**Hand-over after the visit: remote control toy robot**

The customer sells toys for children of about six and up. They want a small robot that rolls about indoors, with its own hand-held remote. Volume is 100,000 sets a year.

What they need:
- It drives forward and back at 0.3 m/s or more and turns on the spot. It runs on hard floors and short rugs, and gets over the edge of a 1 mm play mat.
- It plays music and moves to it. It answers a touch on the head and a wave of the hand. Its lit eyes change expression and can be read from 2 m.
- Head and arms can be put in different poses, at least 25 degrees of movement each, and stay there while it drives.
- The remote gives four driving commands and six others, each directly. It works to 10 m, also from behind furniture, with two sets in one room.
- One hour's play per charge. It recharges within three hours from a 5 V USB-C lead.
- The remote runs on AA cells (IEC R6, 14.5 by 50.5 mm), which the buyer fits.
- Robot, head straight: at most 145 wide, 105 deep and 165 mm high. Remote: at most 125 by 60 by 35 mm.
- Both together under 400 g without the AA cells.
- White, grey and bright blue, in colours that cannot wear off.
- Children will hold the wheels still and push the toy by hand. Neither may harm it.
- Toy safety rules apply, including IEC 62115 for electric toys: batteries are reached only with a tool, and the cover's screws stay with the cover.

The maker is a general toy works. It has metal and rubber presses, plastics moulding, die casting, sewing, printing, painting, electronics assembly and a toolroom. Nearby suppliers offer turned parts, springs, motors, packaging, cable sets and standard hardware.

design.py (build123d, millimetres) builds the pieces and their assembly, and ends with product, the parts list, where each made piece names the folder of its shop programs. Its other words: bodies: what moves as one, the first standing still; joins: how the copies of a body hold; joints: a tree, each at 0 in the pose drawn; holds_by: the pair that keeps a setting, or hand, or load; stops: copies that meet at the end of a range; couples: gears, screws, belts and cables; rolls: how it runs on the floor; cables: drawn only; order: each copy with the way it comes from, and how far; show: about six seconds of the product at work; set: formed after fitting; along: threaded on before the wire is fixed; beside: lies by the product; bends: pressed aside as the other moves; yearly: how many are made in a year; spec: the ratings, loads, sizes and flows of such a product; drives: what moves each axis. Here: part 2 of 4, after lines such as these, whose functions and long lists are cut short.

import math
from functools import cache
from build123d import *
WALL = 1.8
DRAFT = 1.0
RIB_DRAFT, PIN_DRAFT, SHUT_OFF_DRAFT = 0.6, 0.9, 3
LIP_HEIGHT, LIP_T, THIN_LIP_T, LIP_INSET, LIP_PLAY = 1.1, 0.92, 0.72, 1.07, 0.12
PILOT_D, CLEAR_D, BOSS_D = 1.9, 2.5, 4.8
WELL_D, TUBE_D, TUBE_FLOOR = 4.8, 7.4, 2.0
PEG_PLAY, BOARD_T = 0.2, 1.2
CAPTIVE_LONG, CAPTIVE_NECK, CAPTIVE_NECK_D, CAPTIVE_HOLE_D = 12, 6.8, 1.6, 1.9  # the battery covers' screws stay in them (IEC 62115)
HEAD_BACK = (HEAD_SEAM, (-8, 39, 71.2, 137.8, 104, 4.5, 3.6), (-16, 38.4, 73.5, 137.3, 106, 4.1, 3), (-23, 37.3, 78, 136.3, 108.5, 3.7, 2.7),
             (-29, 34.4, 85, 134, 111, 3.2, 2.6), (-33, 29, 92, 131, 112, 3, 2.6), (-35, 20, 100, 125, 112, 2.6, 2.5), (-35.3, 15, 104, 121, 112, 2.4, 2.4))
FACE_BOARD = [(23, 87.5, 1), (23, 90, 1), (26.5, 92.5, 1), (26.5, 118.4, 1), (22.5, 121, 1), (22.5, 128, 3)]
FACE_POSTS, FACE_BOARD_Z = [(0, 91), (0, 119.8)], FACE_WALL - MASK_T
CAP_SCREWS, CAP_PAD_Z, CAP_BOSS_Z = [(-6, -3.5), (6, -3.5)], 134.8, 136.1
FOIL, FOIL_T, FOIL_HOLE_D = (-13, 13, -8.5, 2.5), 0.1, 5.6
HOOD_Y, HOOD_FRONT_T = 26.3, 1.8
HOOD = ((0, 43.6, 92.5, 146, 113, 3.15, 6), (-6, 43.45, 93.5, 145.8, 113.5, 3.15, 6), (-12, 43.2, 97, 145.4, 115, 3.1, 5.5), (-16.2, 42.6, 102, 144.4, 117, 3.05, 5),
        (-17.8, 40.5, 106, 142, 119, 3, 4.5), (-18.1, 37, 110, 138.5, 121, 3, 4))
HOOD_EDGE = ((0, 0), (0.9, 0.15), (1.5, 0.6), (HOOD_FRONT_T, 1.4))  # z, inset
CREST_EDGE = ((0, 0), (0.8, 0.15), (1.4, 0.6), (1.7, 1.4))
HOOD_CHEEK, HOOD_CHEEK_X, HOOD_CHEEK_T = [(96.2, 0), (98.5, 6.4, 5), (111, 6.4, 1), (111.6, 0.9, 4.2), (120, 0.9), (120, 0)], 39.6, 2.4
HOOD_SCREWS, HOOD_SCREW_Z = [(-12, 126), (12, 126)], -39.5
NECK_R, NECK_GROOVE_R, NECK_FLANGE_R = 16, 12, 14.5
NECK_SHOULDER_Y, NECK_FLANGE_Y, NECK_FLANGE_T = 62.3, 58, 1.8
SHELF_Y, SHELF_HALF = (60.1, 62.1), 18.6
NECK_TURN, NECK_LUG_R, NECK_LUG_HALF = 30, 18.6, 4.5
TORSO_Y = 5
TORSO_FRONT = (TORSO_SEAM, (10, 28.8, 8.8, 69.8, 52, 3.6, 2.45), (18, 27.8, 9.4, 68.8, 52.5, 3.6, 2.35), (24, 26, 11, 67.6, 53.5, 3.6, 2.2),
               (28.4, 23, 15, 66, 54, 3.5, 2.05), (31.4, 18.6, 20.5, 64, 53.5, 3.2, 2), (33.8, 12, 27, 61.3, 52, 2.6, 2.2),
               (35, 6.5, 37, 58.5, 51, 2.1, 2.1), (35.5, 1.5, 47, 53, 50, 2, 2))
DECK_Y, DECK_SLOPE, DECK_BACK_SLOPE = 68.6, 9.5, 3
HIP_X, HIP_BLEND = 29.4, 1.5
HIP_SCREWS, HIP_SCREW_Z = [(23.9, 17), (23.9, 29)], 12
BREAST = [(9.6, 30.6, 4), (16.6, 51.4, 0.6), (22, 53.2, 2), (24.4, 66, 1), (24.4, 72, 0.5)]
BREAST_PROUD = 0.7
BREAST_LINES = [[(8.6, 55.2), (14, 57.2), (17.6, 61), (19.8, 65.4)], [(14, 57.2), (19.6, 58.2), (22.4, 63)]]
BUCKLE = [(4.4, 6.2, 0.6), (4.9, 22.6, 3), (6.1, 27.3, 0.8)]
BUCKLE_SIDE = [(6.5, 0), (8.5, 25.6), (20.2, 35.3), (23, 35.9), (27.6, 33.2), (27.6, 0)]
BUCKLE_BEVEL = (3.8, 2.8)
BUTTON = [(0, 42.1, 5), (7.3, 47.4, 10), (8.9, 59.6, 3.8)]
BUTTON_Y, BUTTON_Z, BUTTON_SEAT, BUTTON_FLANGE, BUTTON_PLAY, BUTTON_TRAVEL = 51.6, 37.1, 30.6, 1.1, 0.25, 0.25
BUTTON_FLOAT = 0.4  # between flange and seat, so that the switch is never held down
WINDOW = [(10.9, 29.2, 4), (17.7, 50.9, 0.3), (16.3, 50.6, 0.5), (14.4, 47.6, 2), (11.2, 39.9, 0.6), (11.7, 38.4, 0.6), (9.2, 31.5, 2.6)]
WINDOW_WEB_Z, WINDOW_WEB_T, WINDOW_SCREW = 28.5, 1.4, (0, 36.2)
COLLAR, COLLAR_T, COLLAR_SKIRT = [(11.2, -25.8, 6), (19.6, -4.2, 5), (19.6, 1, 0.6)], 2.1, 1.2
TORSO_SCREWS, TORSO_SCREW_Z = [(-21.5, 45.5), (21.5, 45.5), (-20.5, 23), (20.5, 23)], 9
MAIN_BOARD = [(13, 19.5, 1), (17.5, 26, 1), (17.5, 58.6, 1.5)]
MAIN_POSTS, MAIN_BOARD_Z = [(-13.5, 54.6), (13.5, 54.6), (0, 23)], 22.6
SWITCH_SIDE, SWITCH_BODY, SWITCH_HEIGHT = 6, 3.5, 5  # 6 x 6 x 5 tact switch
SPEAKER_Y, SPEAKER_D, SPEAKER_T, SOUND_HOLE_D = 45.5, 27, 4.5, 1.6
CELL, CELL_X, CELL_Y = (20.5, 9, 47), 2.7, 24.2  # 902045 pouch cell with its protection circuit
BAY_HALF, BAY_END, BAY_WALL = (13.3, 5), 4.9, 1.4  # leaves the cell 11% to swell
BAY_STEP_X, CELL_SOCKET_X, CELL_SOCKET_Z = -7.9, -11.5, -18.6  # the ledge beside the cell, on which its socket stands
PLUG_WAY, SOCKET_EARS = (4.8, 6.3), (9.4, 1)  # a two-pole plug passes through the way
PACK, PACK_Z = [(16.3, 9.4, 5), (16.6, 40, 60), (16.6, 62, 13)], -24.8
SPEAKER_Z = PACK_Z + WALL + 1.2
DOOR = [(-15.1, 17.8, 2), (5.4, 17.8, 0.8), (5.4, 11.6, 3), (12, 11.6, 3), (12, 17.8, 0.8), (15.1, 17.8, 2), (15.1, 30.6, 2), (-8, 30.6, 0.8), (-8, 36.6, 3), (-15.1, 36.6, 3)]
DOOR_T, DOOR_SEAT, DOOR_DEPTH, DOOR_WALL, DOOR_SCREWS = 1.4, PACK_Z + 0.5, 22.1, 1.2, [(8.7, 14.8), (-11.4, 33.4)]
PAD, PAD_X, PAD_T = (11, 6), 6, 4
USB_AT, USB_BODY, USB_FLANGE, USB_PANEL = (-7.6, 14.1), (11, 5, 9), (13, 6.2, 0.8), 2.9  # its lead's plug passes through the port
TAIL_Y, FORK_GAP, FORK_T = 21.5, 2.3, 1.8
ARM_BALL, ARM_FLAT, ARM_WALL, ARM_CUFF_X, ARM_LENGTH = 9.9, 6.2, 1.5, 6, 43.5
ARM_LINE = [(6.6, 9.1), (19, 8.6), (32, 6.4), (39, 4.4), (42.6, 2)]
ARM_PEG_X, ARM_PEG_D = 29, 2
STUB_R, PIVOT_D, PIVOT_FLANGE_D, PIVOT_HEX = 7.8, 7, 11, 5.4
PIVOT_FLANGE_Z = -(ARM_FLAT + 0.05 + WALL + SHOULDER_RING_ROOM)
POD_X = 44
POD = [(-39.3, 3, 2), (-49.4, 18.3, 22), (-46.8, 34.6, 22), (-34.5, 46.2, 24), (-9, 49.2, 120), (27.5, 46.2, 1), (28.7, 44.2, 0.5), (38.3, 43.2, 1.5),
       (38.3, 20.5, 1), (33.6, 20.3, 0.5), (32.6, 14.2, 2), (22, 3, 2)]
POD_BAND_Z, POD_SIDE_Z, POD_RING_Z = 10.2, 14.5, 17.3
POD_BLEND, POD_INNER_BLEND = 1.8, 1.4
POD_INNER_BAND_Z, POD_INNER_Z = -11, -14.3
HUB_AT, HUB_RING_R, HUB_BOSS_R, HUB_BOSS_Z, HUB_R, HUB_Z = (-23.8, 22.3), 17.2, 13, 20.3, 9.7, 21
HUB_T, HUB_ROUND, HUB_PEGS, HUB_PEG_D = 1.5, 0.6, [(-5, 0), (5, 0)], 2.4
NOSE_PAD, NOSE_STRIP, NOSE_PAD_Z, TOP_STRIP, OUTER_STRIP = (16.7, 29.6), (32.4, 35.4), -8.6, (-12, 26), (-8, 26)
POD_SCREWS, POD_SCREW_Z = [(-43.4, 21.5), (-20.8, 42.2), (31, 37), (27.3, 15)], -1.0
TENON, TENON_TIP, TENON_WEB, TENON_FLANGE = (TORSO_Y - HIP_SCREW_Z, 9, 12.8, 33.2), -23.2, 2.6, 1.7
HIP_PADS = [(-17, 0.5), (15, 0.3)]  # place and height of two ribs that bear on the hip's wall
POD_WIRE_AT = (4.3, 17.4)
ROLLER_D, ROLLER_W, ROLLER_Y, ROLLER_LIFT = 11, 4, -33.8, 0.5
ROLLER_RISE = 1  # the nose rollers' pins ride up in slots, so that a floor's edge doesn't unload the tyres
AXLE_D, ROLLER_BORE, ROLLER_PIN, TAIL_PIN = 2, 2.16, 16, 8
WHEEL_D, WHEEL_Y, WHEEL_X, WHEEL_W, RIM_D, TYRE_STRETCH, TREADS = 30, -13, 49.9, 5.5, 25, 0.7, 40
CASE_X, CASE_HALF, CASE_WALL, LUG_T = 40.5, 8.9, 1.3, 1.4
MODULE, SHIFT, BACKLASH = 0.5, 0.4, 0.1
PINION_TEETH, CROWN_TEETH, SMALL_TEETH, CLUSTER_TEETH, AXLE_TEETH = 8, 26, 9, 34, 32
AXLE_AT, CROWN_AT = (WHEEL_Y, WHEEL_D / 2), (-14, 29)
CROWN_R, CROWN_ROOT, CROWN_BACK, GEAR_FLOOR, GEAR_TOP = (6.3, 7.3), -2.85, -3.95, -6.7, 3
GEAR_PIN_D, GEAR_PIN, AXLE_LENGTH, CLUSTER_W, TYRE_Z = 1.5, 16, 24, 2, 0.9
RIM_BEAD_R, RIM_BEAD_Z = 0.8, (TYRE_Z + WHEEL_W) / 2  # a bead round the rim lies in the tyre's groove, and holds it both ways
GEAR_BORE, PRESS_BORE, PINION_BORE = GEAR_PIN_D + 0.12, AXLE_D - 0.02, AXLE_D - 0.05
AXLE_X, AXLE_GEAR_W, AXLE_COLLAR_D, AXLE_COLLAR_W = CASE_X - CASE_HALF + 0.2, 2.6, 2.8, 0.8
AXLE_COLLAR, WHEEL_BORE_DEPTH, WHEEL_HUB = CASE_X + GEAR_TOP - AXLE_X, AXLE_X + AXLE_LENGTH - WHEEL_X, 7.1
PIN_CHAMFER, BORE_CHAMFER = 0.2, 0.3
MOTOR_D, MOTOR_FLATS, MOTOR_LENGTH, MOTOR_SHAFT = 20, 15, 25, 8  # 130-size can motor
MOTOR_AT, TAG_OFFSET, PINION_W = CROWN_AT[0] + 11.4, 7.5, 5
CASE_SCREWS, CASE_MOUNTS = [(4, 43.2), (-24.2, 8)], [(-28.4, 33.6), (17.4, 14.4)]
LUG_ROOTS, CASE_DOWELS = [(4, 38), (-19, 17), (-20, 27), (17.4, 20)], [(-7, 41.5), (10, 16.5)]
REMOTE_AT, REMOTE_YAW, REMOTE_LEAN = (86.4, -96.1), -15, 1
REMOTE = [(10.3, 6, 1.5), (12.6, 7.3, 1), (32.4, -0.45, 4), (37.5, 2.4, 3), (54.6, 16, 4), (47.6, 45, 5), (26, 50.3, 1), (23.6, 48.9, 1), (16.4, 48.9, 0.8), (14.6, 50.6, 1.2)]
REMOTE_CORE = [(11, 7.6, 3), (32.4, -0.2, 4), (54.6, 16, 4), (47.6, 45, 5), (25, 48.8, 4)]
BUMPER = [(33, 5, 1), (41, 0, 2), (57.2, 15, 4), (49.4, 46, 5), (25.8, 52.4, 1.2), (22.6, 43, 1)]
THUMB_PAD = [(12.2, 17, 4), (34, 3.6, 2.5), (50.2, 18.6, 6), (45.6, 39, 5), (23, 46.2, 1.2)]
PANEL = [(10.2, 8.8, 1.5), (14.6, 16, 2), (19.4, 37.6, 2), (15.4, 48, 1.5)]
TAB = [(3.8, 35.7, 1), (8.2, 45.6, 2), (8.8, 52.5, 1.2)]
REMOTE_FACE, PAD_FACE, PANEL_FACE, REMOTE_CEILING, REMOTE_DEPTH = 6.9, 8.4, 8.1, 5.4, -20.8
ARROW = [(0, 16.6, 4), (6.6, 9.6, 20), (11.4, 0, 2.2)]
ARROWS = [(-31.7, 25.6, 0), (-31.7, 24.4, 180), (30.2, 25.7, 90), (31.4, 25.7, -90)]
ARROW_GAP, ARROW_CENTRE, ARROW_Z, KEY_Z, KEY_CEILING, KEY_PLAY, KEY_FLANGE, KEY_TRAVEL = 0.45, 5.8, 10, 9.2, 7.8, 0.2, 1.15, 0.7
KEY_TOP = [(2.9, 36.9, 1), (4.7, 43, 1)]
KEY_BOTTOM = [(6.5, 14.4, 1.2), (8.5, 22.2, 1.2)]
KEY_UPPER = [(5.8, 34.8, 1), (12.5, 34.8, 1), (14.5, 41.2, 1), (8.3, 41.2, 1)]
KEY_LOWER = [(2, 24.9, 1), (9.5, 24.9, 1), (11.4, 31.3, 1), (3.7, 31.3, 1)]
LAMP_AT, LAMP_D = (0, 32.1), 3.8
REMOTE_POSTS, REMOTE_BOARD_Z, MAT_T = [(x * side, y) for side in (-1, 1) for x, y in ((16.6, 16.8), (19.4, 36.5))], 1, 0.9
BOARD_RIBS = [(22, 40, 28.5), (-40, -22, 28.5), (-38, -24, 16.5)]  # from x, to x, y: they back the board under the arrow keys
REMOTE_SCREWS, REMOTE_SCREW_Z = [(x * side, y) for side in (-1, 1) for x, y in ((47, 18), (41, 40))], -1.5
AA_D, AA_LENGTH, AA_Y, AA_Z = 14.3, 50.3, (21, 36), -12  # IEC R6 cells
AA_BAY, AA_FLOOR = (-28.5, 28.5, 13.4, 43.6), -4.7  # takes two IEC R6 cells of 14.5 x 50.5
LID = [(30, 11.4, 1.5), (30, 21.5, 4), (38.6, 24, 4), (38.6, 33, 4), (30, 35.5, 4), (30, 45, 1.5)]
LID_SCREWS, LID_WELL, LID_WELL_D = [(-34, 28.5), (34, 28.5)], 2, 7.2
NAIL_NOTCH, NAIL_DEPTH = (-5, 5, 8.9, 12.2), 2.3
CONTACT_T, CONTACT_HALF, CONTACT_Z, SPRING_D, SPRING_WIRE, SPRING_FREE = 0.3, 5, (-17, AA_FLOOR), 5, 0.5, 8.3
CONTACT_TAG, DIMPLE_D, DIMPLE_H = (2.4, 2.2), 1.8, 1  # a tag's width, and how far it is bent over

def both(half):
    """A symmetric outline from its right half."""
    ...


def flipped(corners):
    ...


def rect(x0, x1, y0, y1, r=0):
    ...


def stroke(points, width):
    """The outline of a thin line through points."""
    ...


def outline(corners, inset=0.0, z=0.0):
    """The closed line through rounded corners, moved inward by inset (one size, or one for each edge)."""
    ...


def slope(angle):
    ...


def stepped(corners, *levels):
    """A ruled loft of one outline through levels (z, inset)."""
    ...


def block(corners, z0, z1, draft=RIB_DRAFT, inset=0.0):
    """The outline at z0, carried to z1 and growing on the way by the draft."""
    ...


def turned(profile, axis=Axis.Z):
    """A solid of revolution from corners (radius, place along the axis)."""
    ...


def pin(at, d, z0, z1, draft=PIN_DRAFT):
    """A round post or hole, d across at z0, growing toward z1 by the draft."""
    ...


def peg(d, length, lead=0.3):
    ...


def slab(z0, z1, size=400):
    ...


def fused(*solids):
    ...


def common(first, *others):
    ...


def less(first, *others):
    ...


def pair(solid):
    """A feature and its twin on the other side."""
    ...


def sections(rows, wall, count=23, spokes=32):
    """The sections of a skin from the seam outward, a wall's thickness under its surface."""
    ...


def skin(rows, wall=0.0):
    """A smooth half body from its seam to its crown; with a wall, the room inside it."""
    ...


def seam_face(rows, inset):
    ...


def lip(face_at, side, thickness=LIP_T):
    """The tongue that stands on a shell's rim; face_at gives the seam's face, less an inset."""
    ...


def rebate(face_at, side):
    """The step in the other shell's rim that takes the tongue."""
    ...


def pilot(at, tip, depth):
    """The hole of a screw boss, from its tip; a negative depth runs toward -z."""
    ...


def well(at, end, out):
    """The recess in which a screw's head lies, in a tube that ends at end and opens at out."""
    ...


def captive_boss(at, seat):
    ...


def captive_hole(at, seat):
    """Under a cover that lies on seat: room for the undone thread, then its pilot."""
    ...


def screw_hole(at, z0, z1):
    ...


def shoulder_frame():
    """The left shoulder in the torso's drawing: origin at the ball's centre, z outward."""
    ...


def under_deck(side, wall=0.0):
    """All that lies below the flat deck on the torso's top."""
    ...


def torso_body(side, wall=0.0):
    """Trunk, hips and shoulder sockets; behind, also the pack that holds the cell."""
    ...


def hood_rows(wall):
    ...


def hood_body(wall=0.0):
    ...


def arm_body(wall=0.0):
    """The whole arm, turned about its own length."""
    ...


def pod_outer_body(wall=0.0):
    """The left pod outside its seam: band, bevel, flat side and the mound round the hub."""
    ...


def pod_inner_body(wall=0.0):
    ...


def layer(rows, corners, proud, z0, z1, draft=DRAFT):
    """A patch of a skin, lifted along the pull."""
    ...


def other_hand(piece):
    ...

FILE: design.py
def make_touch_foil():
    """The capacitive electrode under the cap."""
    with BuildPart() as foil:
        with BuildSketch():
            make_face(outline(rect(*FOIL, 1)).edges())
            with Locations(CAP_SCREWS):
                Circle(FOIL_HOLE_D / 2, mode=Mode.SUBTRACT)
        extrude(amount=FOIL_T)
    return foil.part


def hood_notch():
    """Where the head's back passes through the hood's underside."""
    return Plane.XZ * block(both([(35.6, 6, 1), (35.6, -2.6, 3), (29.6, -7.6, 8), (20, -10, 10)]), -112, -85, 0)


def hood_wells():
    return [pin(at, WELL_D, HOOD_SCREW_Z + HOOD_Y - TUBE_FLOOR, -20) for at in HOOD_SCREWS]


def make_hood():
    end = HOOD_SCREW_Z + HOOD_Y
    with BuildPart() as hood:
        add(hood_body())
        add(hood_body(WALL), mode=Mode.SUBTRACT)
        add([pin(at, TUBE_D + 0.4, end + 1.5, HOOD[-1][0] + 1) for at in HOOD_SCREWS])
        add([hood_notch(), *hood_wells(), *(screw_hole(at, end + 2, end - 3) for at in HOOD_SCREWS), *(pin(at, BOSS_D + 0.15, end, end + 2) for at in HOOD_SCREWS)], mode=Mode.SUBTRACT)
    return hood.part


def make_hood_front():
    """The round-edged arch that closes the hood against the head, with a scooped cheek behind each ear; a tongue enters the hood."""
    def arch(inset):
        cowl, crest = (seam_face(rows, 0) for rows in hood_rows(inset))
        return cowl.fuse(crest).clean().face()

    def swept(which, *levels):
        return Solid.make_loft([Pos(0, 0, z) * sections(hood_rows(inset)[which], 0)[0] for z, inset in levels], ruled=len(levels) < 3)

    flank = less(swept(0, (0, 0), (7, 0.7)), swept(0, (0, HOOD_CHEEK_T + 0.5), (7, HOOD_CHEEK_T + 0.2)))
    cheek = common(flank, Plane.YZ * block(HOOD_CHEEK, HOOD_CHEEK_X, 50, 0), block(rect(HOOD_CHEEK_X, 50, 90, 125), 0, 7, -DRAFT))
    on_head = section(skin(HEAD_BACK), Plane.XY.offset(HOOD_FRONT_T - HOOD_Y), mode=Mode.PRIVATE).face()
    with BuildPart() as front:
        add([swept(0, *HOOD_EDGE), swept(1, *CREST_EDGE), *pair(cheek)])
        add(common(Solid.extrude(arch(WALL + 0.15).cut(arch(WALL + 1.2)).face(), (0, 0, -2)), block(rect(-50, 50, 116, 160), -3, 1, 0)))
        add([Solid.extrude(Pos(0, 0, HOOD_Y + 1) * on_head, (0, 0, -8)), block(rect(-35.6, 35.6, 80, 104), -3, 3, 0)], mode=Mode.SUBTRACT)
    return front.part


def board(corners, holes):
    with BuildPart() as bare:
        with BuildSketch():
            make_face(outline(both(corners)).edges())
            with Locations(holes):
                Circle(CLEAR_D / 2, mode=Mode.SUBTRACT)
        extrude(amount=BOARD_T)
    return bare.part


def make_face_board():
    return board(FACE_BOARD, FACE_POSTS)


# ================================================================ Torso

def torso_seam(inset):
    return seam_face(TORSO_FRONT, inset)


def torso_lip_gaps(play=0.0):
    """The tongue runs along the flanks only, between hips and shoulders."""
    return [block(rect(-40, 40, 53.5 + play, 80), -3, 3, 0), block(rect(-40, 40, 0, 42.5 - play), -3, 3, 0)]


def neck_notch(r, y0, y1, side):
    """The neck's axis lies before the seam, so the front half has a U and the back half an arc."""
    hole = turned([(0, y0), (r, y0), (r, y1), (0, y1)], Axis.Y).moved(Pos(0, 0, TORSO_Y))
    if side < 0:
        return hole
    with BuildPart() as notch:
        with BuildSketch(Plane.XZ.offset(-y1)):
            with BuildLine():
                Polyline((r, TORSO_Y), (r + 8 * slope(DRAFT), -3), (-r - 8 * slope(DRAFT), -3), (-r, TORSO_Y))
                ThreePointArc((-r, TORSO_Y), (0, TORSO_Y + r), (r, TORSO_Y))
            make_face()
        extrude(amount=y1 - y0)
    return notch.part


def torso_openings(side):
    """The half holes along the seam: neck, shoulders and the pods' tenons."""
    pivot = shoulder_frame() * turned([(0, -10), (PIVOT_D / 2 + 0.12, -10), (PIVOT_D / 2 + 0.12, -5), (0, -4.5)])
    depth = TORSO_Y - TENON[side < 0] + (0.1 if side > 0 else -0.25)
    mortise = block(rect(HIP_X - 2.4, HIP_X + 1, TENON[2] - 0.15, TENON[3] + 0.15), depth, -side, SHUT_OFF_DRAFT)
    deck = neck_notch(NECK_R + 0.3 + (COLLAR_SKIRT + 0.1) * (side > 0), SHELF_Y[1] + 0.5, 72, side)
    return [*pair(pivot), *pair(mortise), deck]


def neck_shelf(side):
    """The neck's bearing, tied to the deck by a rib at each end."""
    plate = block(rect(-SHELF_HALF, SHELF_HALF, *SHELF_Y), 0, 34 * side, 0.55)
    tie = block(rect(SHELF_HALF - 0.8, SHELF_HALF + 0.7, SHELF_Y[0] + 0.4, 72), 0, 34 * side, 0.55)
    return less(fused(plate, *pair(tie)), neck_notch(NECK_GROOVE_R + 0.15, 58, SHELF_Y[1] + 1, side))


def buckle(wall=0.0):
    """Its front is bevelled toward both sides."""
    (flat, fall), square = BUCKLE_BEVEL, (wall, wall, wall, wall, wall, 0)
    bevelled = square if wall else (0, fall, fall, fall / 3, 0, 0)
    return common(block(both(BUCKLE), 36, 0, RIB_DRAFT, wall), Plane.YZ * stepped(BUCKLE_SIDE, (-7, bevelled), (-flat, square), (flat, square), (7, bevelled)))


def window_slot():
    return block(both(WINDOW), 27, 40, RIB_DRAFT, -0.05)


def button_hole():
    return block(both(BUTTON), BUTTON_SEAT - 1, 40, DRAFT, -BUTTON_PLAY + 0.05)


@cache
def torso_front_outside():
    breast = layer(TORSO_FRONT, both(BREAST), BREAST_PROUD, 14, 38, RIB_DRAFT)
    lines = [less(block(stroke(line, 0.5), 24, 38, 0), Pos(0, 0, BREAST_PROUD - 0.35) * skin(TORSO_FRONT)) for line in BREAST_LINES]
    return fused(torso_body(1), less(common(breast, Pos(0, -0.3) * under_deck(1)), *(tool for line in lines for tool in pair(line))), buckle())


@cache
def torso_front_midwall():
    return fused(torso_body(1, 0.7), buckle(0.7))


def flank_ties(z0, z1):
    """Ribs from the upper screw posts to the flanks."""
    x, y = TORSO_SCREWS[1]
    return pair(block(rect(x, HIP_X + 1, y - 0.55, y + 0.55), z0, z1))


def hip_bosses():
    """Two in each hip, tied to its wall, take the screws of the pod's tenon."""
    bosses = [pin(at, BOSS_D, HIP_SCREW_Z, 30, RIB_DRAFT) for at in HIP_SCREWS]
    ties = [block(rect(x, HIP_X, y - 1, y + 1), HIP_SCREW_Z + 0.1, 30) for x, y in HIP_SCREWS]
    return pair(fused(*bosses, *ties))


def make_torso_front():
    with BuildPart() as torso:
        add(torso_front_outside())
        add([torso_body(1, WALL), buckle(WALL)], mode=Mode.SUBTRACT)
        add(less(lip(torso_seam, -1), *torso_lip_gaps()))
        posts = [*(pin(at, BOSS_D, TORSO_SCREW_Z, 36) for at in TORSO_SCREWS), *(pin(at, BOSS_D, MAIN_BOARD_Z, 36) for at in MAIN_POSTS), pin(WINDOW_SCREW, BOSS_D, WINDOW_WEB_Z, 36)]
        sleeve = block(both(BUTTON), BUTTON_SEAT, 36, DRAFT, -BUTTON_PLAY - 1.2)
        add(common(fused(*posts, sleeve, neck_shelf(1), *flank_ties(TORSO_SCREW_Z + 1, 30), *hip_bosses()), torso_front_midwall()))
        pilots = [*(pilot(at, TORSO_SCREW_Z, 12) for at in TORSO_SCREWS), *(pilot(at, MAIN_BOARD_Z, 8.5) for at in MAIN_POSTS), pilot(WINDOW_SCREW, WINDOW_WEB_Z, 5.2)]
        pilots += [pilot(at, HIP_SCREW_Z, 8.5) for at in both(HIP_SCREWS)]
        add([*pilots, window_slot(), button_hole(), *torso_openings(1)], mode=Mode.SUBTRACT)
    return torso.part


def sound_holes():
    spots = [(0, 0), *((r * math.cos(2 * math.pi * k / n), r * math.sin(2 * math.pi * k / n)) for r, n in ((4.4, 6), (8.8, 12)) for k in range(n))]
    return [pin((x, SPEAKER_Y + y), SOUND_HOLE_D, PACK_Z + WALL + 0.1, PACK_Z - 1, 0) for x, y in spots]


def cell_bay(wall=0.0):
    """A deep pocket for the cell and a shallow one for its socket; the cell's end and the plug stand out of them, to be gripped."""
    (x, half), mouth = BAY_HALF, PACK_Z + (0.5 if wall else -1)
    deep = block(rect(BAY_STEP_X, x, CELL_Y - half, CELL_Y + half, 0.8), BAY_END + wall, mouth, 0.55, -wall)
    shallow = rect(CELL_SOCKET_X - PLUG_WAY[0] / 2, CELL_SOCKET_X + PLUG_WAY[0] / 2, CELL_Y - half, CELL_Y + half, 0.3)
    return [deep, block(shallow, CELL_SOCKET_Z + wall, mouth, 0.55, -wall)]


def usb_port(wall=0.0):
    (x, y), (w, h, _) = USB_AT, USB_BODY
    return block(rect(x - w / 2, x + w / 2, y - h / 2, y + h / 2, 1), PACK_Z - 0.1 + 0.6 * bool(wall), PACK_Z + USB_PANEL, 0, -0.1 - wall)


def torso_back_recesses():
    """The cell's bay, the door's seat and the screws' holes, which open to the back."""
    door = block(DOOR, DOOR_SEAT, PACK_Z - 1, 0, -0.15)
    return [*cell_bay(), door, *(captive_hole(at, DOOR_SEAT) for at in DOOR_SCREWS), *(well(at, TORSO_SCREW_Z, -30) for at in TORSO_SCREWS)]


def tail_slot():
    return block(rect(-FORK_GAP, FORK_GAP, 0, ROLLER_D + 1), TORSO_Y - TAIL_Y - ROLLER_D / 2 - 0.7, 1, 0.55)


def tail_pin_hole(reach=10):
    return Plane((-FORK_GAP - FORK_T - 1, ROLLER_D / 2, TORSO_Y - TAIL_Y), z_dir=(1, 0, 0)) * pin((0, 0), PRESS_BORE, 0, reach + FORK_GAP + FORK_T + 1, 0)


def neck_stops():
    """The two ribs that the neck's lug meets at the ends of its turn, each braced to the flank."""
    turn = math.radians(NECK_TURN + 0.3)
    x = NECK_LUG_R * math.sin(turn) + NECK_LUG_HALF * math.cos(turn)
    z = TORSO_Y - NECK_LUG_R * math.cos(turn) + NECK_LUG_HALF * math.sin(turn)
    low = NECK_FLANGE_Y - NECK_FLANGE_T
    corners = [(x + 0.05, low), (HIP_X, low), (HIP_X, low + 1.3), (x + 1.45, low + 1.3), (x + 1.45, SHELF_Y[0] + 0.5), (x + 0.05, SHELF_Y[0] + 0.5)]
    return pair(block(corners, z + 1.6, -26))


def speaker_seat():
    rim, at = SPEAKER_Z + 1.6, (0, SPEAKER_Y)
    ring = fused(pin(at, SPEAKER_D + 2.6, rim, PACK_Z, 0), block(rect(-PACK[2][0], PACK[2][0], SPEAKER_Y - 7, PACK[2][1]), rim, PACK_Z, 0))
    return less(ring, pin(at, SPEAKER_D + 0.2, SPEAKER_Z, 0, 0), pin(at, SPEAKER_D - 2.4, PACK_Z - 1, 0, 0))


def make_torso_back():
    with BuildPart() as torso:
        add(torso_body(-1))
        axle = TORSO_Y - TAIL_Y
        cheek = Plane.YZ * block([(ROLLER_D / 2 - 2.9, 0), (ROLLER_D / 2 - 2.6, axle - 3, 2.5), (12, PACK_Z + 1.5), (12, 0)], -10, 10, 0)
        add(common(cheek, block(rect(-FORK_GAP - FORK_T, FORK_GAP + FORK_T, 0, 13), axle, 1, 0.55).fuse(block(rect(-FORK_GAP - FORK_T, FORK_GAP + FORK_T, 0, 13), axle, -26, -0.55))))
        add([torso_body(-1, WALL), less(rebate(torso_seam, -1), *torso_lip_gaps(0.2))], mode=Mode.SUBTRACT)
        bay_to_flanks = block(rect(-PACK[1][0] - 0.6, PACK[1][0] + 0.6, CELL_Y - BAY_HALF[1] - 1, CELL_Y + BAY_HALF[1] + 1), CELL_SOCKET_Z + BAY_WALL, PACK_Z)
        (low_x, low_y), (high_x, high_y) = DOOR_SCREWS
        ties = [block(rect(low_x - 1.4, low_x + 1.4, PACK[0][1], CELL_Y), DOOR_SEAT + CAPTIVE_LONG, PACK_Z), block(rect(-HIP_X, high_x, high_y - 1.2, high_y + 1.2), DOOR_SEAT + CAPTIVE_LONG, PACK_Z),
                block(rect(high_x - 1, high_x + 1.4, CELL_Y, high_y), CELL_SOCKET_Z + BAY_WALL, PACK_Z)]
        inside = [bay_to_flanks, *(pin(at, TUBE_D, TORSO_SCREW_Z, -26) for at in TORSO_SCREWS), *flank_ties(-LIP_HEIGHT - 0.4, -26), neck_shelf(-1), *neck_stops(), speaker_seat(),
                  usb_port(1.2), *(captive_boss(at, DOOR_SEAT) for at in DOOR_SCREWS), *ties]
        add([common(fused(*inside), fused(torso_body(-1, 0.7), slab(0, TORSO_SCREW_Z))), *cell_bay(BAY_WALL)])
        wide, long = PLUG_WAY
        lead_way = block(rect(CELL_SOCKET_X - wide / 2 + 0.05, CELL_SOCKET_X + wide / 2 - 0.05, CELL_Y - long / 2, CELL_Y + long / 2), CELL_SOCKET_Z - 1, BAY_END + 2)
        add([*torso_back_recesses(), *sound_holes(), usb_port(), lead_way, tail_slot(), tail_pin_hole(), *(screw_hole(at, TORSO_SCREW_Z - 3, TORSO_SCREW_Z + 1) for at in TORSO_SCREWS),
             *torso_openings(-1)], mode=Mode.SUBTRACT)
    return torso.part


def make_cell_door():
    """A cup over the cell's end and its plug, with an ear for each screw; z = 0 is its seat."""
    cup = rect(DOOR[0][0], -DOOR[0][0], DOOR[0][1], 2 * CELL_Y - DOOR[0][1], 2)
    with BuildPart() as door:
        with BuildSketch():
            make_face(outline(DOOR).edges())
            with Locations(DOOR_SCREWS):
                Circle(CAPTIVE_HOLE_D / 2, mode=Mode.SUBTRACT)
        extrude(amount=-DOOR_T)
        add(block(cup, -DOOR_T, -DOOR_DEPTH, -RIB_DRAFT))
        fillet(door.edges().group_by(Axis.Z)[0], 1.2)
        add(block(cup, 0, DOOR_T - DOOR_DEPTH, -RIB_DRAFT, DOOR_WALL - 0.05), mode=Mode.SUBTRACT)
    return door.part


def make_cell_pad():
    """Foam that keeps the cell from rattling."""
    with BuildPart() as pad:
        with BuildSketch():
            RectangleRounded(*PAD, 1)
        extrude(amount=PAD_T)
    return pad.part


def deck_plane(lift=0.0):
    """The torso's deck, upright in the robot."""
    return Plane((0, TORSO_Y, DECK_Y + lift), x_dir=(1, 0, 0), z_dir=(0, -slope(DECK_SLOPE), 1))


def make_collar():
    with BuildPart() as collar:
        plan = [(x, (y - TORSO_Y) / math.cos(math.radians(DECK_SLOPE)), r) for x, y, r in both(COLLAR)]
        add(deck_plane() * stepped(plan, (0, 0), (COLLAR_T - 0.8, 0.3), (COLLAR_T - 0.25, 0.7), (COLLAR_T, 1.4)))
        skirt = common(pin((0, 0), 2 * (NECK_R + 0.3 + COLLAR_SKIRT), 55, 72, 0), deck_plane() * block(rect(-25, 25, -30, -TORSO_Y - 1), -1.6, 1, 0))
        add(skirt)
        add(pin((0, 0), 2 * NECK_R + 0.5, 60, 75), mode=Mode.SUBTRACT)
    return collar.part

def make_power_button():
    foot = BUTTON_SEAT - BUTTON_FLOAT
    with BuildPart() as button:
        add(stepped(both(BUTTON), (foot, 0), (BUTTON_Z - 1.5, 0.1), (BUTTON_Z - 0.8, 0.45), (BUTTON_Z - 0.25, 1.3), (BUTTON_Z, 2.8)))
        add(common(block(both(BUTTON), foot - BUTTON_FLANGE, foot, 0, -1.2), block(rect(-15, 15, 0, BUTTON[2][1]), 0, 40, 0)))
        add(block(both(BUTTON), BUTTON_Z - 1.7, foot - 2, DRAFT, 1.5), mode=Mode.SUBTRACT)
        add(pin((0, BUTTON_Y), 2.6, MAIN_BOARD_Z + SWITCH_HEIGHT, BUTTON_Z - 1))
    return button.part


def make_chest_window():
    """A strip that fills the U, on a web behind the breastplate."""
    back = WINDOW_WEB_Z - WINDOW_WEB_T
    with BuildPart() as window:
        add(common(Pos(0, 0, 0.1) * skin(TORSO_FRONT), block(both(WINDOW), back, 38, -0.55, 0.05)))
        with BuildSketch(Plane.XY.offset(back)):
            make_face(outline(both([(9.6, 30.4, 3), (12.6, 40.6, 0.5)])).edges())
            with Locations(WINDOW_SCREW):
                Circle(CLEAR_D / 2, mode=Mode.SUBTRACT)
        extrude(amount=WINDOW_WEB_T)
    return window.part


def make_main_board():
    return board(MAIN_BOARD, MAIN_POSTS)


# ================================================================ Arms

def make_arm_outer():
    with BuildPart() as arm:
        add(arm_outside(1))
        add(arm_body(ARM_WALL), mode=Mode.SUBTRACT)
        # The shoulder screw's boss, and the socket of the wrist peg
        add([pin((0, 0), BOSS_D - 0.2, ARM_WALL - ARM_FLAT, ARM_BALL - 1), pin((ARM_PEG_X, 0), ARM_PEG_D + 2.2, 0, 6)])
        add([pilot((0, 0), ARM_WALL - ARM_FLAT, ARM_BALL + ARM_FLAT - 2 * ARM_WALL), pin((ARM_PEG_X, 0), ARM_PEG_D, -1, 3, 0), pin((ARM_PEG_X, 0), ARM_PEG_D - 0.2, 3, 5, 0)], mode=Mode.SUBTRACT)
    return arm.part


def arm_outside(side):
    """Half an arm, with the lines under its cuff and round its hand."""
    lines = [Solid.make_torus(r + 0.05, cord, Plane.YZ.offset(x)) for (x, r), cord in ((ARM_LINE[0], 0.5), (ARM_LINE[2], 0.35))]
    return common(less(arm_body(), *lines), slab(0, 20 if side > 0 else -ARM_FLAT))


def arm_inner_room():
    return common(arm_body(ARM_WALL), slab(1, ARM_WALL - ARM_FLAT))


def make_arm_inner():
    with BuildPart() as arm:
        add(arm_outside(-1))
        add(arm_inner_room(), mode=Mode.SUBTRACT)
        add([pin((ARM_PEG_X, 0), ARM_PEG_D + 1.2, 0, 0.6 - ARM_FLAT), Pos(ARM_PEG_X, 0) * peg(ARM_PEG_D - PEG_PLAY, 2.6)])
        with BuildSketch(Plane.XY.offset(-ARM_FLAT)):
            RegularPolygon(PIVOT_HEX / 2 + 0.05, 6, major_radius=False)
        extrude(amount=ARM_WALL, mode=Mode.SUBTRACT)
    return arm.part


def make_shoulder_pivot():
    """Keyed to the arm by a hexagon; its flange presses the friction ring on the torso's wall."""
    with BuildPart() as pivot:
        with BuildSketch(Plane.XZ):
            Polygon((WELL_D / 2, PIVOT_FLANGE_Z - 1.4), (PIVOT_FLANGE_D / 2, PIVOT_FLANGE_Z - 1.4), (PIVOT_FLANGE_D / 2, PIVOT_FLANGE_Z), (PIVOT_D / 2, PIVOT_FLANGE_Z),
                    (PIVOT_D / 2 - 0.04, -ARM_FLAT), (0, -ARM_FLAT), (0, -ARM_FLAT - 1), (WELL_D / 2 - 0.05, -ARM_FLAT - 1), align=None)
        revolve(axis=Axis.Z)
        with BuildSketch(Plane.XY.offset(-ARM_FLAT)):
            RegularPolygon(PIVOT_HEX / 2, 6, major_radius=False)
        extrude(amount=ARM_WALL)
        Hole(CLEAR_D / 2, 20)
    return pivot.part


# ================================================================ Pods

def pod_seam(inset):
    return Face(outline(POD, inset))


def roller_at():
    return ROLLER_Y, ROLLER_D / 2 + ROLLER_LIFT


def pod_openings(side):
    """The slots in the pod's floor, open to the seam: for the roller, and outside the seam for the wheel."""
    reach = ROLLER_D / 2 + 0.6
    roller = block(rect(ROLLER_Y - reach, ROLLER_Y + reach, 1, 7.5), side * (ROLLER_W / 2 + 0.3), -side * 2, DRAFT)
    wheel = block(rect(WHEEL_Y - 12.6, WHEEL_Y + 12.6, 1, 7), WHEEL_X + WHEEL_W - POD_X + 0.6, -2, SHUT_OFF_DRAFT)
    return [roller, wheel] if side > 0 else [roller]


def hub_recess():
    return pin(HUB_AT, 2 * HUB_R + 0.3, HUB_Z - HUB_T, HUB_Z + 1, 0)


def roller_slot(half, play=0.0):
    x, y = roller_at()
    return rect(x - half - play, x + half + play, y - half, y + ROLLER_RISE + half, half - 0.1)


def roller_seat(side):
    return block(roller_slot(AXLE_D / 2 + 1.3), side * (ROLLER_W / 2 + 0.3), side * 20, PIN_DRAFT)


def roller_hole(side):
    return block(roller_slot(AXLE_D / 2 + 0.01, 0.08), side * (ROLLER_PIN / 2 + 0.3), 0)


@cache
def make_left_pod_outer():
    with BuildPart() as pod:
        add([pod_outer_body(), common(stepped(POD, (0, -0.55), (POD_BAND_Z, -0.35)), block(rect(*OUTER_STRIP, 44, 55), 0, POD_BAND_Z - POD_BLEND - 0.2, -DRAFT))])
        add([hub_recess(), pod_outer_body(WALL), rebate(pod_seam, 1)], mode=Mode.SUBTRACT)
        bosses = [pin(at, BOSS_D, POD_SCREW_Z, 20) for at in POD_SCREWS]
        ties = [block(rect(-50, -44, 21, 22), 2, 20), block(rect(-21.3, -20.3, 43, 50), 2, 20), block(rect(32, 40, 36.5, 37.5), 2, 20), block(stroke([(28, 14.3), (33, 9.5)], 1), 2, 20)]
        thrust = pin(AXLE_AT, 3.6, WHEEL_X + WHEEL_HUB + 0.25 - POD_X, 20)
        add(common(fused(*bosses, *ties, thrust, roller_seat(1)), fused(pod_outer_body(0.9), slab(POD_SCREW_Z, 0))))
        pegs = [pin((HUB_AT[0] + x, HUB_AT[1] + y), HUB_PEG_D, HUB_Z - 5, HUB_Z, 0) for x, y in HUB_PEGS]
        add([*(pilot(at, POD_SCREW_Z, 11) for at in POD_SCREWS), *pegs, roller_hole(1), *pod_openings(1)], mode=Mode.SUBTRACT)
    return pod.part


def pod_tenon():
    """A channel that reaches into the hip, where its web is screwed down; two ribs beside it bear on the hip's wall."""
    front, back, low, high = TENON
    lean = (HIP_SCREWS[0][0] - POD_X - TENON_TIP) * slope(RIB_DRAFT)
    web, (x, y) = front + TENON_WEB, TORSO_SCREWS[-1]
    channel = [(front, low, 0.6), (back, low), (back, low + TENON_FLANGE), (web, low + TENON_FLANGE, 0.5), (web, high - TENON_FLANGE, 0.5), (back, high - TENON_FLANGE), (back, high), (front, high, 0.6)]
    round_post = block(rect(front - 1, web + 1, y - BOSS_D / 2 - 0.4, y + BOSS_D / 2 + 0.4), x + BOSS_D / 2 + 0.4 - POD_X, TENON_TIP - 1, SHUT_OFF_DRAFT)
    pads = [block(rect(at - 1, at + 1, low + 1, high - 1, 0.8), POD_INNER_Z - rise, POD_INNER_Z + 0.5) for at, rise in HIP_PADS]
    return [less(block(channel, TENON_TIP, POD_INNER_Z + 0.5, RIB_DRAFT, lean), round_post), *pads]


def tenon_holes(reach=1):
    return [Plane((TENON[0] - reach, y, x - POD_X), z_dir=(1, 0, 0)) * screw_hole((0, 0), 0, reach + TENON_WEB + 0.5) for x, y in HIP_SCREWS]


def pod_wire_way():
    """The motor's plug passes through it."""
    (x, y), (high, long) = POD_WIRE_AT, PLUG_WAY
    return block(rect(x - long / 2, x + long / 2, y - high / 2, y + high / 2, 0.3), POD_INNER_Z - 1, POD_INNER_Z + WALL + 0.5, 0)


def pod_wells():
    return [well(at, POD_SCREW_Z, -20) for at in POD_SCREWS]


@cache
def make_left_pod_inner():
    lug = CASE_X - LUG_T - POD_X
    with BuildPart() as pod:
        add(pod_inner_body())
        # Raised pads on the nose and a strip on the top
        raised = stepped(POD, (0, -0.55), (POD_INNER_BAND_Z, -0.35))
        add([common(raised, block(rect(-55, -40, *NOSE_PAD), 0, NOSE_PAD_Z + 1.5, -DRAFT).fuse(stepped(rect(-55, -40, *NOSE_PAD), (NOSE_PAD_Z + 1.5, 0.13), (NOSE_PAD_Z + 0.5, 0.5), (NOSE_PAD_Z, 1.6)))),
             common(raised, block(rect(-55, -40, *NOSE_STRIP), 0, NOSE_PAD_Z + 0.8, -DRAFT)), common(raised, block(rect(*TOP_STRIP, 44, 55), 0, NOSE_PAD_Z, -DRAFT))])
        add(pod_inner_body(WALL), mode=Mode.SUBTRACT)
        add(less(lip(pod_seam, 1, THIN_LIP_T), *(pin(at, BOSS_D + 0.6, -1, 3, 0) for at in POD_SCREWS)))
        inside = [*(pin(at, TUBE_D, POD_SCREW_Z, -20) for at in POD_SCREWS), *(pin(at, BOSS_D, lug, -20) for at in CASE_MOUNTS), roller_seat(-1)]
        add([common(fused(*inside), pod_inner_body(0.9)), *pod_tenon()])
        holes = [*(screw_hole(at, POD_SCREW_Z - 3, POD_SCREW_Z + 0.1) for at in POD_SCREWS), *(pilot(at, lug, -7) for at in CASE_MOUNTS), pod_wire_way()]
        add([*pod_wells(), *holes, *tenon_holes(), roller_hole(-1), *pod_openings(-1)], mode=Mode.SUBTRACT)
    return pod.part


def make_right_pod_outer():
    return other_hand(make_left_pod_outer())


def make_right_pod_inner():
    return other_hand(make_left_pod_inner())


def make_hub_disc():
    with BuildPart() as disc:
        Cylinder(HUB_R, HUB_T, align=(Align.CENTER, Align.CENTER, Align.MIN))
        fillet(disc.edges().group_by(Axis.Z)[-1], HUB_ROUND)
        with BuildSketch():
            with Locations(HUB_PEGS):
                Circle((HUB_PEG_D - PEG_PLAY) / 2)
        extrude(amount=-2.6)
        chamfer(disc.edges().group_by(Axis.Z)[0], 0.3)
    return disc.part


def make_roller():
    with BuildPart() as roller:
        with BuildSketch(Plane.XZ) as section:
            half, bore = ROLLER_W / 2, ROLLER_BORE / 2
            Polygon((bore, -half), (ROLLER_D / 2 - 0.06, -half), (ROLLER_D / 2, 0), (ROLLER_D / 2 - 0.06, half), (bore + 0.02, half), align=None)
            fillet([v for v in section.vertices() if v.X > 5 and abs(v.Y) > 1], 1.2)
            with Locations((3, half + 0.2), (3, -half - 0.2)):
                RectangleRounded(1.8, 2.4, 0.4, mode=Mode.SUBTRACT)
        revolve(axis=Axis.Z)
    return roller.part



def centres(a, b):
    return MODULE * (a + b) / 2


def cluster_at():
    """The cluster gear's pin lies before the line from axle to crown, in mesh with both."""
    o, a = Vector(*AXLE_AT), Vector(*CROWN_AT)
    r0, r1, d = centres(SMALL_TEETH, AXLE_TEETH), centres(SMALL_TEETH, CLUSTER_TEETH), (a - o).length
    spot = o + (a - o).normalized().rotate(Axis.Z, math.degrees(math.acos((r0 ** 2 + d ** 2 - r1 ** 2) / (2 * r0 * d)))) * r0
    return spot.X, spot.Y


def involute(angle):
    return math.tan(angle) - angle


def tooth_half_angle(teeth, shift, r):
    """Half the angle that a 20 degree involute tooth takes up at radius r."""
    pressure, pitch_r = math.radians(20), MODULE * teeth / 2
    thickness = MODULE * (math.pi / 2 + 2 * shift * math.tan(pressure)) - BACKLASH / 2
    return thickness / (2 * pitch_r) + involute(pressure) - involute(math.acos(min(pitch_r * math.cos(pressure) / r, 1)))


def tip_r(teeth):
    return MODULE * (teeth / 2 + (0.8 + SHIFT if teeth < 12 else 1 - SHIFT))


def gear_outline(teeth):
    """Pinions are shifted out and wheels in by the same amount; a tooth lies on +x."""
    shift = SHIFT if teeth < 12 else -SHIFT
    root, tip = MODULE * (teeth / 2 - 1.25 + shift), tip_r(teeth)
    base = max(MODULE * teeth / 2 * math.cos(math.radians(20)), root + 0.05)
    flank = [(r, tooth_half_angle(teeth, shift, r)) for r in (base, (base + tip) / 2, tip)]
    spot = lambda r, angle: Vector(r * math.cos(angle), r * math.sin(angle))
    edges, pitch = [], 2 * math.pi / teeth
    for k in range(teeth):
        rising, falling = [spot(r, k * pitch - a) for r, a in flank], [spot(r, k * pitch + a) for r, a in reversed(flank)]
        feet = [spot(root, k * pitch + flank[0][1]), spot(root, (k + 1) * pitch - flank[0][1])]
        edges += [Edge.make_three_point_arc(*rising), Edge.make_line(rising[-1], falling[0]), Edge.make_three_point_arc(*falling),
                  *Wire.make_polygon([falling[-1], *feet, spot(base, (k + 1) * pitch - flank[0][1])], close=False).edges()]
    return Face(Wire(edges))


def lead_in(bore, z, way, size=BORE_CHAMFER):
    """The chamfer at the mouth of a bore that runs from z toward way."""
    return pin((0, 0), bore, z + way * size, z, 45)


def make_motor_pinion():
    """A flat anvil presses it flush with the shaft's end."""
    with BuildPart() as pinion:
        with BuildSketch():
            add(gear_outline(PINION_TEETH))
            Circle(PINION_BORE / 2, mode=Mode.SUBTRACT)
        extrude(amount=PINION_W)
        add(lead_in(PINION_BORE, 0, 1, PIN_CHAMFER), mode=Mode.SUBTRACT)
    return pinion.part


def crown_tooth():
    """A face-gear tooth: at each radius, the rack that rolls with the pinion there."""
    sections_, base_r = [], MODULE * PINION_TEETH / 2 * math.cos(math.radians(20))
    top = -MODULE * (PINION_TEETH / 2 - 1 + SHIFT) - 0.05
    for r in CROWN_R:
        rolling = r * PINION_TEETH / CROWN_TEETH
        half = rolling * (math.pi / PINION_TEETH - tooth_half_angle(PINION_TEETH, SHIFT, rolling)) - BACKLASH / 2
        width = lambda z: max(half - (z + rolling) * math.tan(math.acos(base_r / rolling)), 0.04)
        peak = min(top, (half - 0.08) / math.tan(math.acos(base_r / rolling)) - rolling)
        foot = CROWN_ROOT - 0.1
        sections_.append(Wire.make_polygon([(r, -width(foot), foot), (r, width(foot), foot), (r, width(peak), peak), (r, -width(peak), peak)]))
    return Solid.make_loft(sections_, ruled=True)


def make_crown_gear():
    """z = 0 is the motor's axis."""
    with BuildPart() as crown:
        with BuildSketch(Plane.XY.offset(CROWN_BACK)):
            Circle(CROWN_R[1] + 0.05)
        extrude(amount=CROWN_ROOT - CROWN_BACK)
        with PolarLocations(0, CROWN_TEETH, 180 / CROWN_TEETH):
            add(crown_tooth())
        with BuildSketch(Plane.XY.offset(GEAR_FLOOR)):
            add(gear_outline(SMALL_TEETH))
        extrude(amount=CROWN_BACK - GEAR_FLOOR)
        add(pin((0, 0), 3.2, GEAR_TOP, CROWN_ROOT))
        Hole(GEAR_BORE / 2, 20)
    return crown.part


def make_cluster_gear():
    with BuildPart() as cluster:
        with BuildSketch(Plane.XY.offset(GEAR_FLOOR)):
            add(gear_outline(CLUSTER_TEETH))
        extrude(amount=CLUSTER_W)
        with BuildSketch(Plane.XY.offset(GEAR_FLOOR + CLUSTER_W)):
            add(gear_outline(SMALL_TEETH))
        extrude(amount=GEAR_TOP - GEAR_FLOOR - CLUSTER_W)
        Hole(GEAR_BORE / 2, 20)
    return cluster.part


def make_axle_gear():
    """Pressed on from the axle's inner end up to the collar: teeth first on the left, hub first on the right."""
    with BuildPart() as gear:
        with BuildSketch():
            add(gear_outline(AXLE_TEETH))
        extrude(amount=AXLE_GEAR_W)
        add(pin((0, 0), 4.6, 2 * GEAR_TOP, 1))
        Hole(PRESS_BORE / 2, 20)
        add([lead_in(PRESS_BORE, 0, 1), lead_in(PRESS_BORE, 2 * GEAR_TOP, -1)], mode=Mode.SUBTRACT)
    return gear.part


def case_body(side, wall=0.0):
    """Three gear chambers and the motor's cradle."""
    depth, spare = side * (CASE_HALF - wall), 0.3 + CASE_WALL - wall
    chambers = [(AXLE_AT, tip_r(AXLE_TEETH)), (cluster_at(), tip_r(CLUSTER_TEETH)), (CROWN_AT, CROWN_R[1] + 0.1)]
    y, half = CROWN_AT[1], MOTOR_D / 2 + 0.1
    front, back = CROWN_AT[0] + 2, MOTOR_AT + MOTOR_LENGTH + 0.1
    spans = [(front, MOTOR_AT - 1.4), (MOTOR_AT - 0.1, back)] if wall else [(front, back)]
    cradle = [block(rect(*span, y - half, y + half, 0.4), depth, 0, RIB_DRAFT, wall - CASE_WALL) for span in spans]
    return fused(*(pin(at, 2 * (r + spare), depth, 0) for at, r in chambers), *cradle)


def case_openings():
    """Seats for the motor's two bosses, and ways for its tags."""
    along = lambda d, x0, x1: Pos(0, CROWN_AT[1]) * turned([(0, x0), (d / 2, x0), (d / 2, x1), (0, x1 + 0.3)], Axis.X)
    end = MOTOR_AT + MOTOR_LENGTH
    tags = [block(rect(end - 0.5, end + 2.2, CROWN_AT[1] + y - 1.2, CROWN_AT[1] + y + 1.2), -0.8, 0.8, 0) for y in (-TAG_OFFSET, TAG_OFFSET)]
    return [along(6.1, MOTOR_AT - 2, MOTOR_AT + 0.5), along(10.1, end - 0.5, end + 2.2), *tags]


def gear_case(side):
    inner = side * (CASE_HALF - CASE_WALL)
    with BuildPart() as case:
        add(case_body(side))
        with BuildSketch():
            for at, anchor in zip(CASE_SCREWS + CASE_MOUNTS, LUG_ROOTS):
                SlotCenterPoint(((at[0] + anchor[0]) / 2, (at[1] + anchor[1]) / 2), at, 5.4)
        extrude(amount=side * LUG_T)
        if side < 0:
            add([pin(at, BOSS_D - 0.2, -5.4, -1) for at in CASE_SCREWS])
        add(case_body(side, CASE_WALL), mode=Mode.SUBTRACT)
        seat = GEAR_TOP + 0.2 if side > 0 else GEAR_FLOOR - 0.15
        add([pin(at, 3.5, seat, inner + side * 0.5) for at in (CROWN_AT, cluster_at())])
        add(pin(AXLE_AT, 4.2, inner - 2 if side > 0 else GEAR_FLOOR - 0.35, inner + side * 0.5))
        holes = [pin(at, GEAR_PIN_D + 0.02, side * (GEAR_PIN / 2 + 0.1), 0, 0.3) for at in (CROWN_AT, cluster_at())]
        holes += [pin(AXLE_AT, AXLE_D + 0.15, -10, 10, 0), *(screw_hole(at, -3, 3) for at in CASE_MOUNTS)]
        holes += [screw_hole(at, -3, 3) if side > 0 else pilot(at, 0, -5.5) for at in CASE_SCREWS]
        # Two dowels set the halves to each other
        if side > 0:
            holes += [pin(at, 1.6, -1, 1.8, 0) for at in CASE_DOWELS]
            add([pin(at, 3.6, 0, LUG_T, 0) for at in CASE_DOWELS])
        else:
            add([*(pin(at, 3.6, 0, -LUG_T, 0) for at in CASE_DOWELS), *(pin(at, 1.35, 1.4, 0, 1) for at in CASE_DOWELS)])
        add([*holes, *case_openings()], mode=Mode.SUBTRACT)
    return case.part


def make_gear_case():
    return gear_case(-1)


def make_gear_case_lid():
    return gear_case(1)


def pointed_wire(length):
    with BuildPart() as wire:
        with BuildSketch():
            Circle(AXLE_D / 2)
        extrude(amount=length)
        chamfer(wire.edges().filter_by(GeomType.CIRCLE), PIN_CHAMFER)
    return wire.part


def make_axle():
    """Its knurls carry the torque from gear to wheel, and its collar stops the gear."""
    with BuildPart() as axle:
        add(pointed_wire(AXLE_LENGTH))
        with BuildSketch(Plane.XY.offset(AXLE_COLLAR)):
            Circle(AXLE_COLLAR_D / 2)
        extrude(amount=AXLE_COLLAR_W)
    return axle.part


def make_tail_pin():
    return pointed_wire(TAIL_PIN)


def make_wheel():
    """Pressed on until the axle meets the floor of its bore."""
    with BuildPart() as wheel:
        with BuildSketch(Plane.XZ):
            rim, bore, web = RIM_D / 2, PRESS_BORE / 2, 1.5
            Polygon((bore + BORE_CHAMFER, 0), (rim, 0), (rim + 0.05, RIM_BEAD_Z), (rim, WHEEL_W), (rim - 1.2, WHEEL_W), (rim - 1.3, web), (2.6, web),
                    (2.5, WHEEL_HUB - 0.4), (1.2, WHEEL_HUB), (0, WHEEL_HUB), (0, WHEEL_BORE_DEPTH), (bore, WHEEL_BORE_DEPTH), (bore, BORE_CHAMFER), align=None)
            with Locations((rim, RIM_BEAD_Z)):
                Circle(RIM_BEAD_R)
        revolve(axis=Axis.Z)
        with PolarLocations(0, 6):
            add(block(rect(2.2, RIM_D / 2 - 0.9, -0.55, 0.55), WHEEL_W - 1.2, 1))
    return wheel.part


def make_tyre():
    with BuildPart() as tyre:
        with BuildSketch(Plane.XZ):
            width, bore = WHEEL_W - TYRE_Z, (RIM_D - TYRE_STRETCH) / 2
            Polygon((bore + 0.05, 0), (WHEEL_D / 2, 0), (WHEEL_D / 2 - 0.05, width - 0.5), (WHEEL_D / 2 - 0.5, width), (bore, width), align=None)
            with Locations((bore, RIM_BEAD_Z - TYRE_Z)):
                Circle(RIM_BEAD_R, mode=Mode.SUBTRACT)
        revolve(axis=Axis.Z)
        with PolarLocations(WHEEL_D / 2, TREADS, 180 / TREADS):
            add(block(rect(-0.45, 1, -0.4, 0.4), -0.1, WHEEL_W), mode=Mode.SUBTRACT)
    return tyre.part


# ================================================================ Remote

def arrow_place(x, y, turn):
    return Pos(x, y) * Rot(0, 0, turn) * Pos(0, ARROW_GAP)


def function_keys():
    return [both(KEY_TOP), KEY_UPPER, flipped(KEY_UPPER), KEY_LOWER, flipped(KEY_LOWER), both(KEY_BOTTOM)]


def key_centres():
    """Forward, back, left, right, then the six function keys."""
    arrows = [(arrow_place(*spot) * Pos(0, ARROW_CENTRE)).position for spot in ARROWS]
    return [(p.X, p.Y) for p in arrows] + [tuple(sum(c[i] for c in key) / len(key) for i in (0, 1)) for key in function_keys()]


def remote_seam(inset):
    return Face(outline(both(REMOTE_CORE), inset)).fuse(*(Face(outline(corners, inset)) for corners in (BUMPER, flipped(BUMPER), both(TAB)))).clean().face()


def remote_body(side):
    """The grips, with a bumper round each end and a tab at the top."""
    if side > 0:
        body = stepped(both(REMOTE), (0, 0), (3.6, 0.1), (5.4, 0.7), (6.5, 1.7), (REMOTE_FACE, 2.6))
        bumper = stepped(BUMPER, (0, 0), (3.8, 0.1), (5.8, 0.9), (7, 2.2), (REMOTE_FACE + 0.6, 4))
        pad = stepped(THUMB_PAD, (5, -0.1), (PAD_FACE - 1, 0), (PAD_FACE, 1.3))
        panel = stepped(both(PANEL), (4, -0.1), (PANEL_FACE - 1.2, 0), (PANEL_FACE, (1, 1, 1, 2.4, 1, 1, 1, 2.6)))
        tab = stepped(both(TAB), (0, 0), (5.4, 0.1), (PANEL_FACE - 0.1, (0.2, 0.2, 3.2, 0.2, 0.2, 0.2)), (PANEL_FACE + 0.5, (0.7, 0.7, 5.2, 0.7, 0.7, 0.7)))
        return fused(body, *pair(bumper), *pair(pad), panel, tab)
    lean = 15 * slope(REMOTE_LEAN)
    body = stepped(both(REMOTE), (0, 0), (-15, lean), (-18.4, lean + 0.7), (-20.2, lean + 1.7), (REMOTE_DEPTH, 2.7))
    bumper = stepped(BUMPER, (0, 0), (-9, 0.2), (-15, 1.4), (-19, 4.2))
    return fused(body, *pair(bumper), stepped(both(TAB), (0, 0), (-8, 0.2), (-14, (0.4, 0.4, 3, 0.4, 0.4, 0.4))))


def remote_room(side, wall=WALL):
    if side > 0:
        levels = (0, wall), (3.4, wall + 0.1), (REMOTE_CEILING + WALL - wall, wall + 1.4)
        return fused(*(stepped(corners, *levels) for corners in (both(REMOTE_CORE), BUMPER, flipped(BUMPER), both(TAB))))
    bumper = stepped(BUMPER, (0, wall), (-9, wall + 0.2), (-14.6, wall + 1.3), (-19 + wall, wall + 3.2))
    tab = stepped(both(TAB), (0, wall), (-7.6, wall + 0.2), (-14 + wall, [wall + inset for inset in (0.4, 0.4, 2.3, 0.4, 0.4, 0.4)]))
    return fused(stepped(both(REMOTE_CORE), (0, wall), (-15, wall + 0.3), (REMOTE_DEPTH + wall, wall + 1.6)), *pair(bumper), tab)


def key_holes():
    arrows = [arrow_place(*spot) * block(both(ARROW), 4, 11, 0, -KEY_PLAY) for spot in ARROWS]
    return arrows + [block(key, 4, 11, 0, -KEY_PLAY) for key in function_keys()]


def make_remote_front():
    with BuildPart() as front:
        add(remote_body(1))
        add(remote_room(1), mode=Mode.SUBTRACT)
        add(less(lip(remote_seam, -1, THIN_LIP_T), *(pin(at, TUBE_D + 0.6, -3, 1, 0) for at in REMOTE_SCREWS)))
        add([*(pin(at, BOSS_D - 0.2, REMOTE_BOARD_Z, 6) for at in REMOTE_POSTS), *(pin(at, BOSS_D, REMOTE_SCREW_Z, 6) for at in REMOTE_SCREWS)])
        # The lamp shines through a thin spot under the dimple
        dimple = Pos(*LAMP_AT) * turned([(0, PANEL_FACE - 0.7), (LAMP_D / 2 - 0.8, PANEL_FACE - 0.6), (LAMP_D / 2 + 0.1, PANEL_FACE + 0.1), (0, PANEL_FACE + 0.1)])
        pilots = [*(pilot(at, REMOTE_BOARD_Z, 5.4) for at in REMOTE_POSTS), *(pilot(at, REMOTE_SCREW_Z, 7) for at in REMOTE_SCREWS)]
        add([*key_holes(), dimple, pin(LAMP_AT, 2.6, PANEL_FACE - 1.7, 4), *pilots], mode=Mode.SUBTRACT)
    return front.part


def aa_bay(wall=0.0):
    return block(rect(*AA_BAY, 0.8), AA_FLOOR + wall, REMOTE_DEPTH + (0.5 if wall else -1), 0.55, -wall)


def contact_spots():
    """x, y and half width of the plus contact, the minus contact and the bridge."""
    x = AA_BAY[1]
    return [(x, AA_Y[0], CONTACT_HALF), (x, AA_Y[1], CONTACT_HALF), (-x, sum(AA_Y) / 2, CONTACT_HALF + (AA_Y[1] - AA_Y[0]) / 2)]


def remote_back_recesses():
    """All that opens to the back: the cell bay with its contact ribs, the lid's seat with a notch for a nail, and the screw wells."""
    ribs = []
    for x, y, half in contact_spots():
        way = math.copysign(1, x)
        for edge in (-1, 1):
            rib = block(rect(x + way, x - way * 2, y + edge * (half - 1.2), y + edge * (half + 1.1)), CONTACT_Z[0] + 1, AA_FLOOR + 0.5)
            ribs.append(less(rib, block(rect(x + way * 2, x - way * 0.9, y - half - 0.15, y + half + 0.15), AA_FLOOR + 1, REMOTE_DEPTH)))
    lid = block(both(LID), REMOTE_DEPTH + DOOR_T, REMOTE_DEPTH - 1, 0, -0.15)
    seat, notch = REMOTE_DEPTH + LID_WELL + DOOR_T, block(rect(*NAIL_NOTCH, 1), REMOTE_DEPTH + NAIL_DEPTH, REMOTE_DEPTH - 1)
    sockets = [*(pin(at, LID_WELL_D + 0.3, seat, REMOTE_DEPTH) for at in LID_SCREWS), *(captive_hole(at, seat) for at in LID_SCREWS)]
    return [less(aa_bay(), *ribs), lid, notch, *sockets, *(well(at, REMOTE_SCREW_Z, -25) for at in REMOTE_SCREWS)]


def make_remote_back():
    with BuildPart() as back:
        add(remote_body(-1))
        add([remote_room(-1), rebate(remote_seam, -1)], mode=Mode.SUBTRACT)
        seat = REMOTE_DEPTH + LID_WELL + DOOR_T
        backing = [block(both(LID), REMOTE_DEPTH + DOOR_T + 1.4, -22, 0, -1.3), block(rect(*NAIL_NOTCH, 1), REMOTE_DEPTH + NAIL_DEPTH + 1.2, -22, RIB_DRAFT, -1.3),
                   *(pin(at, LID_WELL_D + 2.8, seat + 1.3, -22) for at in LID_SCREWS)]
        ribs = [block(rect(x0, x1, y - 0.55, y + 0.55), REMOTE_BOARD_Z - BOARD_T, -22) for x0, x1, y in BOARD_RIBS]
        inside = [*(pin(at, TUBE_D, REMOTE_SCREW_Z, -22) for at in REMOTE_SCREWS), *backing, *(captive_boss(at, seat) for at in LID_SCREWS), *ribs]
        add([common(fused(*inside), remote_room(-1, 0.9)), aa_bay(BAY_WALL)])
        x, half = AA_BAY[1], CONTACT_TAG[0] / 2 + 0.3
        tag_ways = [way for y in AA_Y for way in pair(block(rect(x - 1.1, x + 0.2, y - half, y + half), AA_FLOOR, AA_FLOOR + 2, 0))]
        add([*remote_back_recesses(), *tag_ways, *(screw_hole(at, REMOTE_SCREW_Z - 3, REMOTE_SCREW_Z + 0.1) for at in REMOTE_SCREWS)], mode=Mode.SUBTRACT)
    return back.part
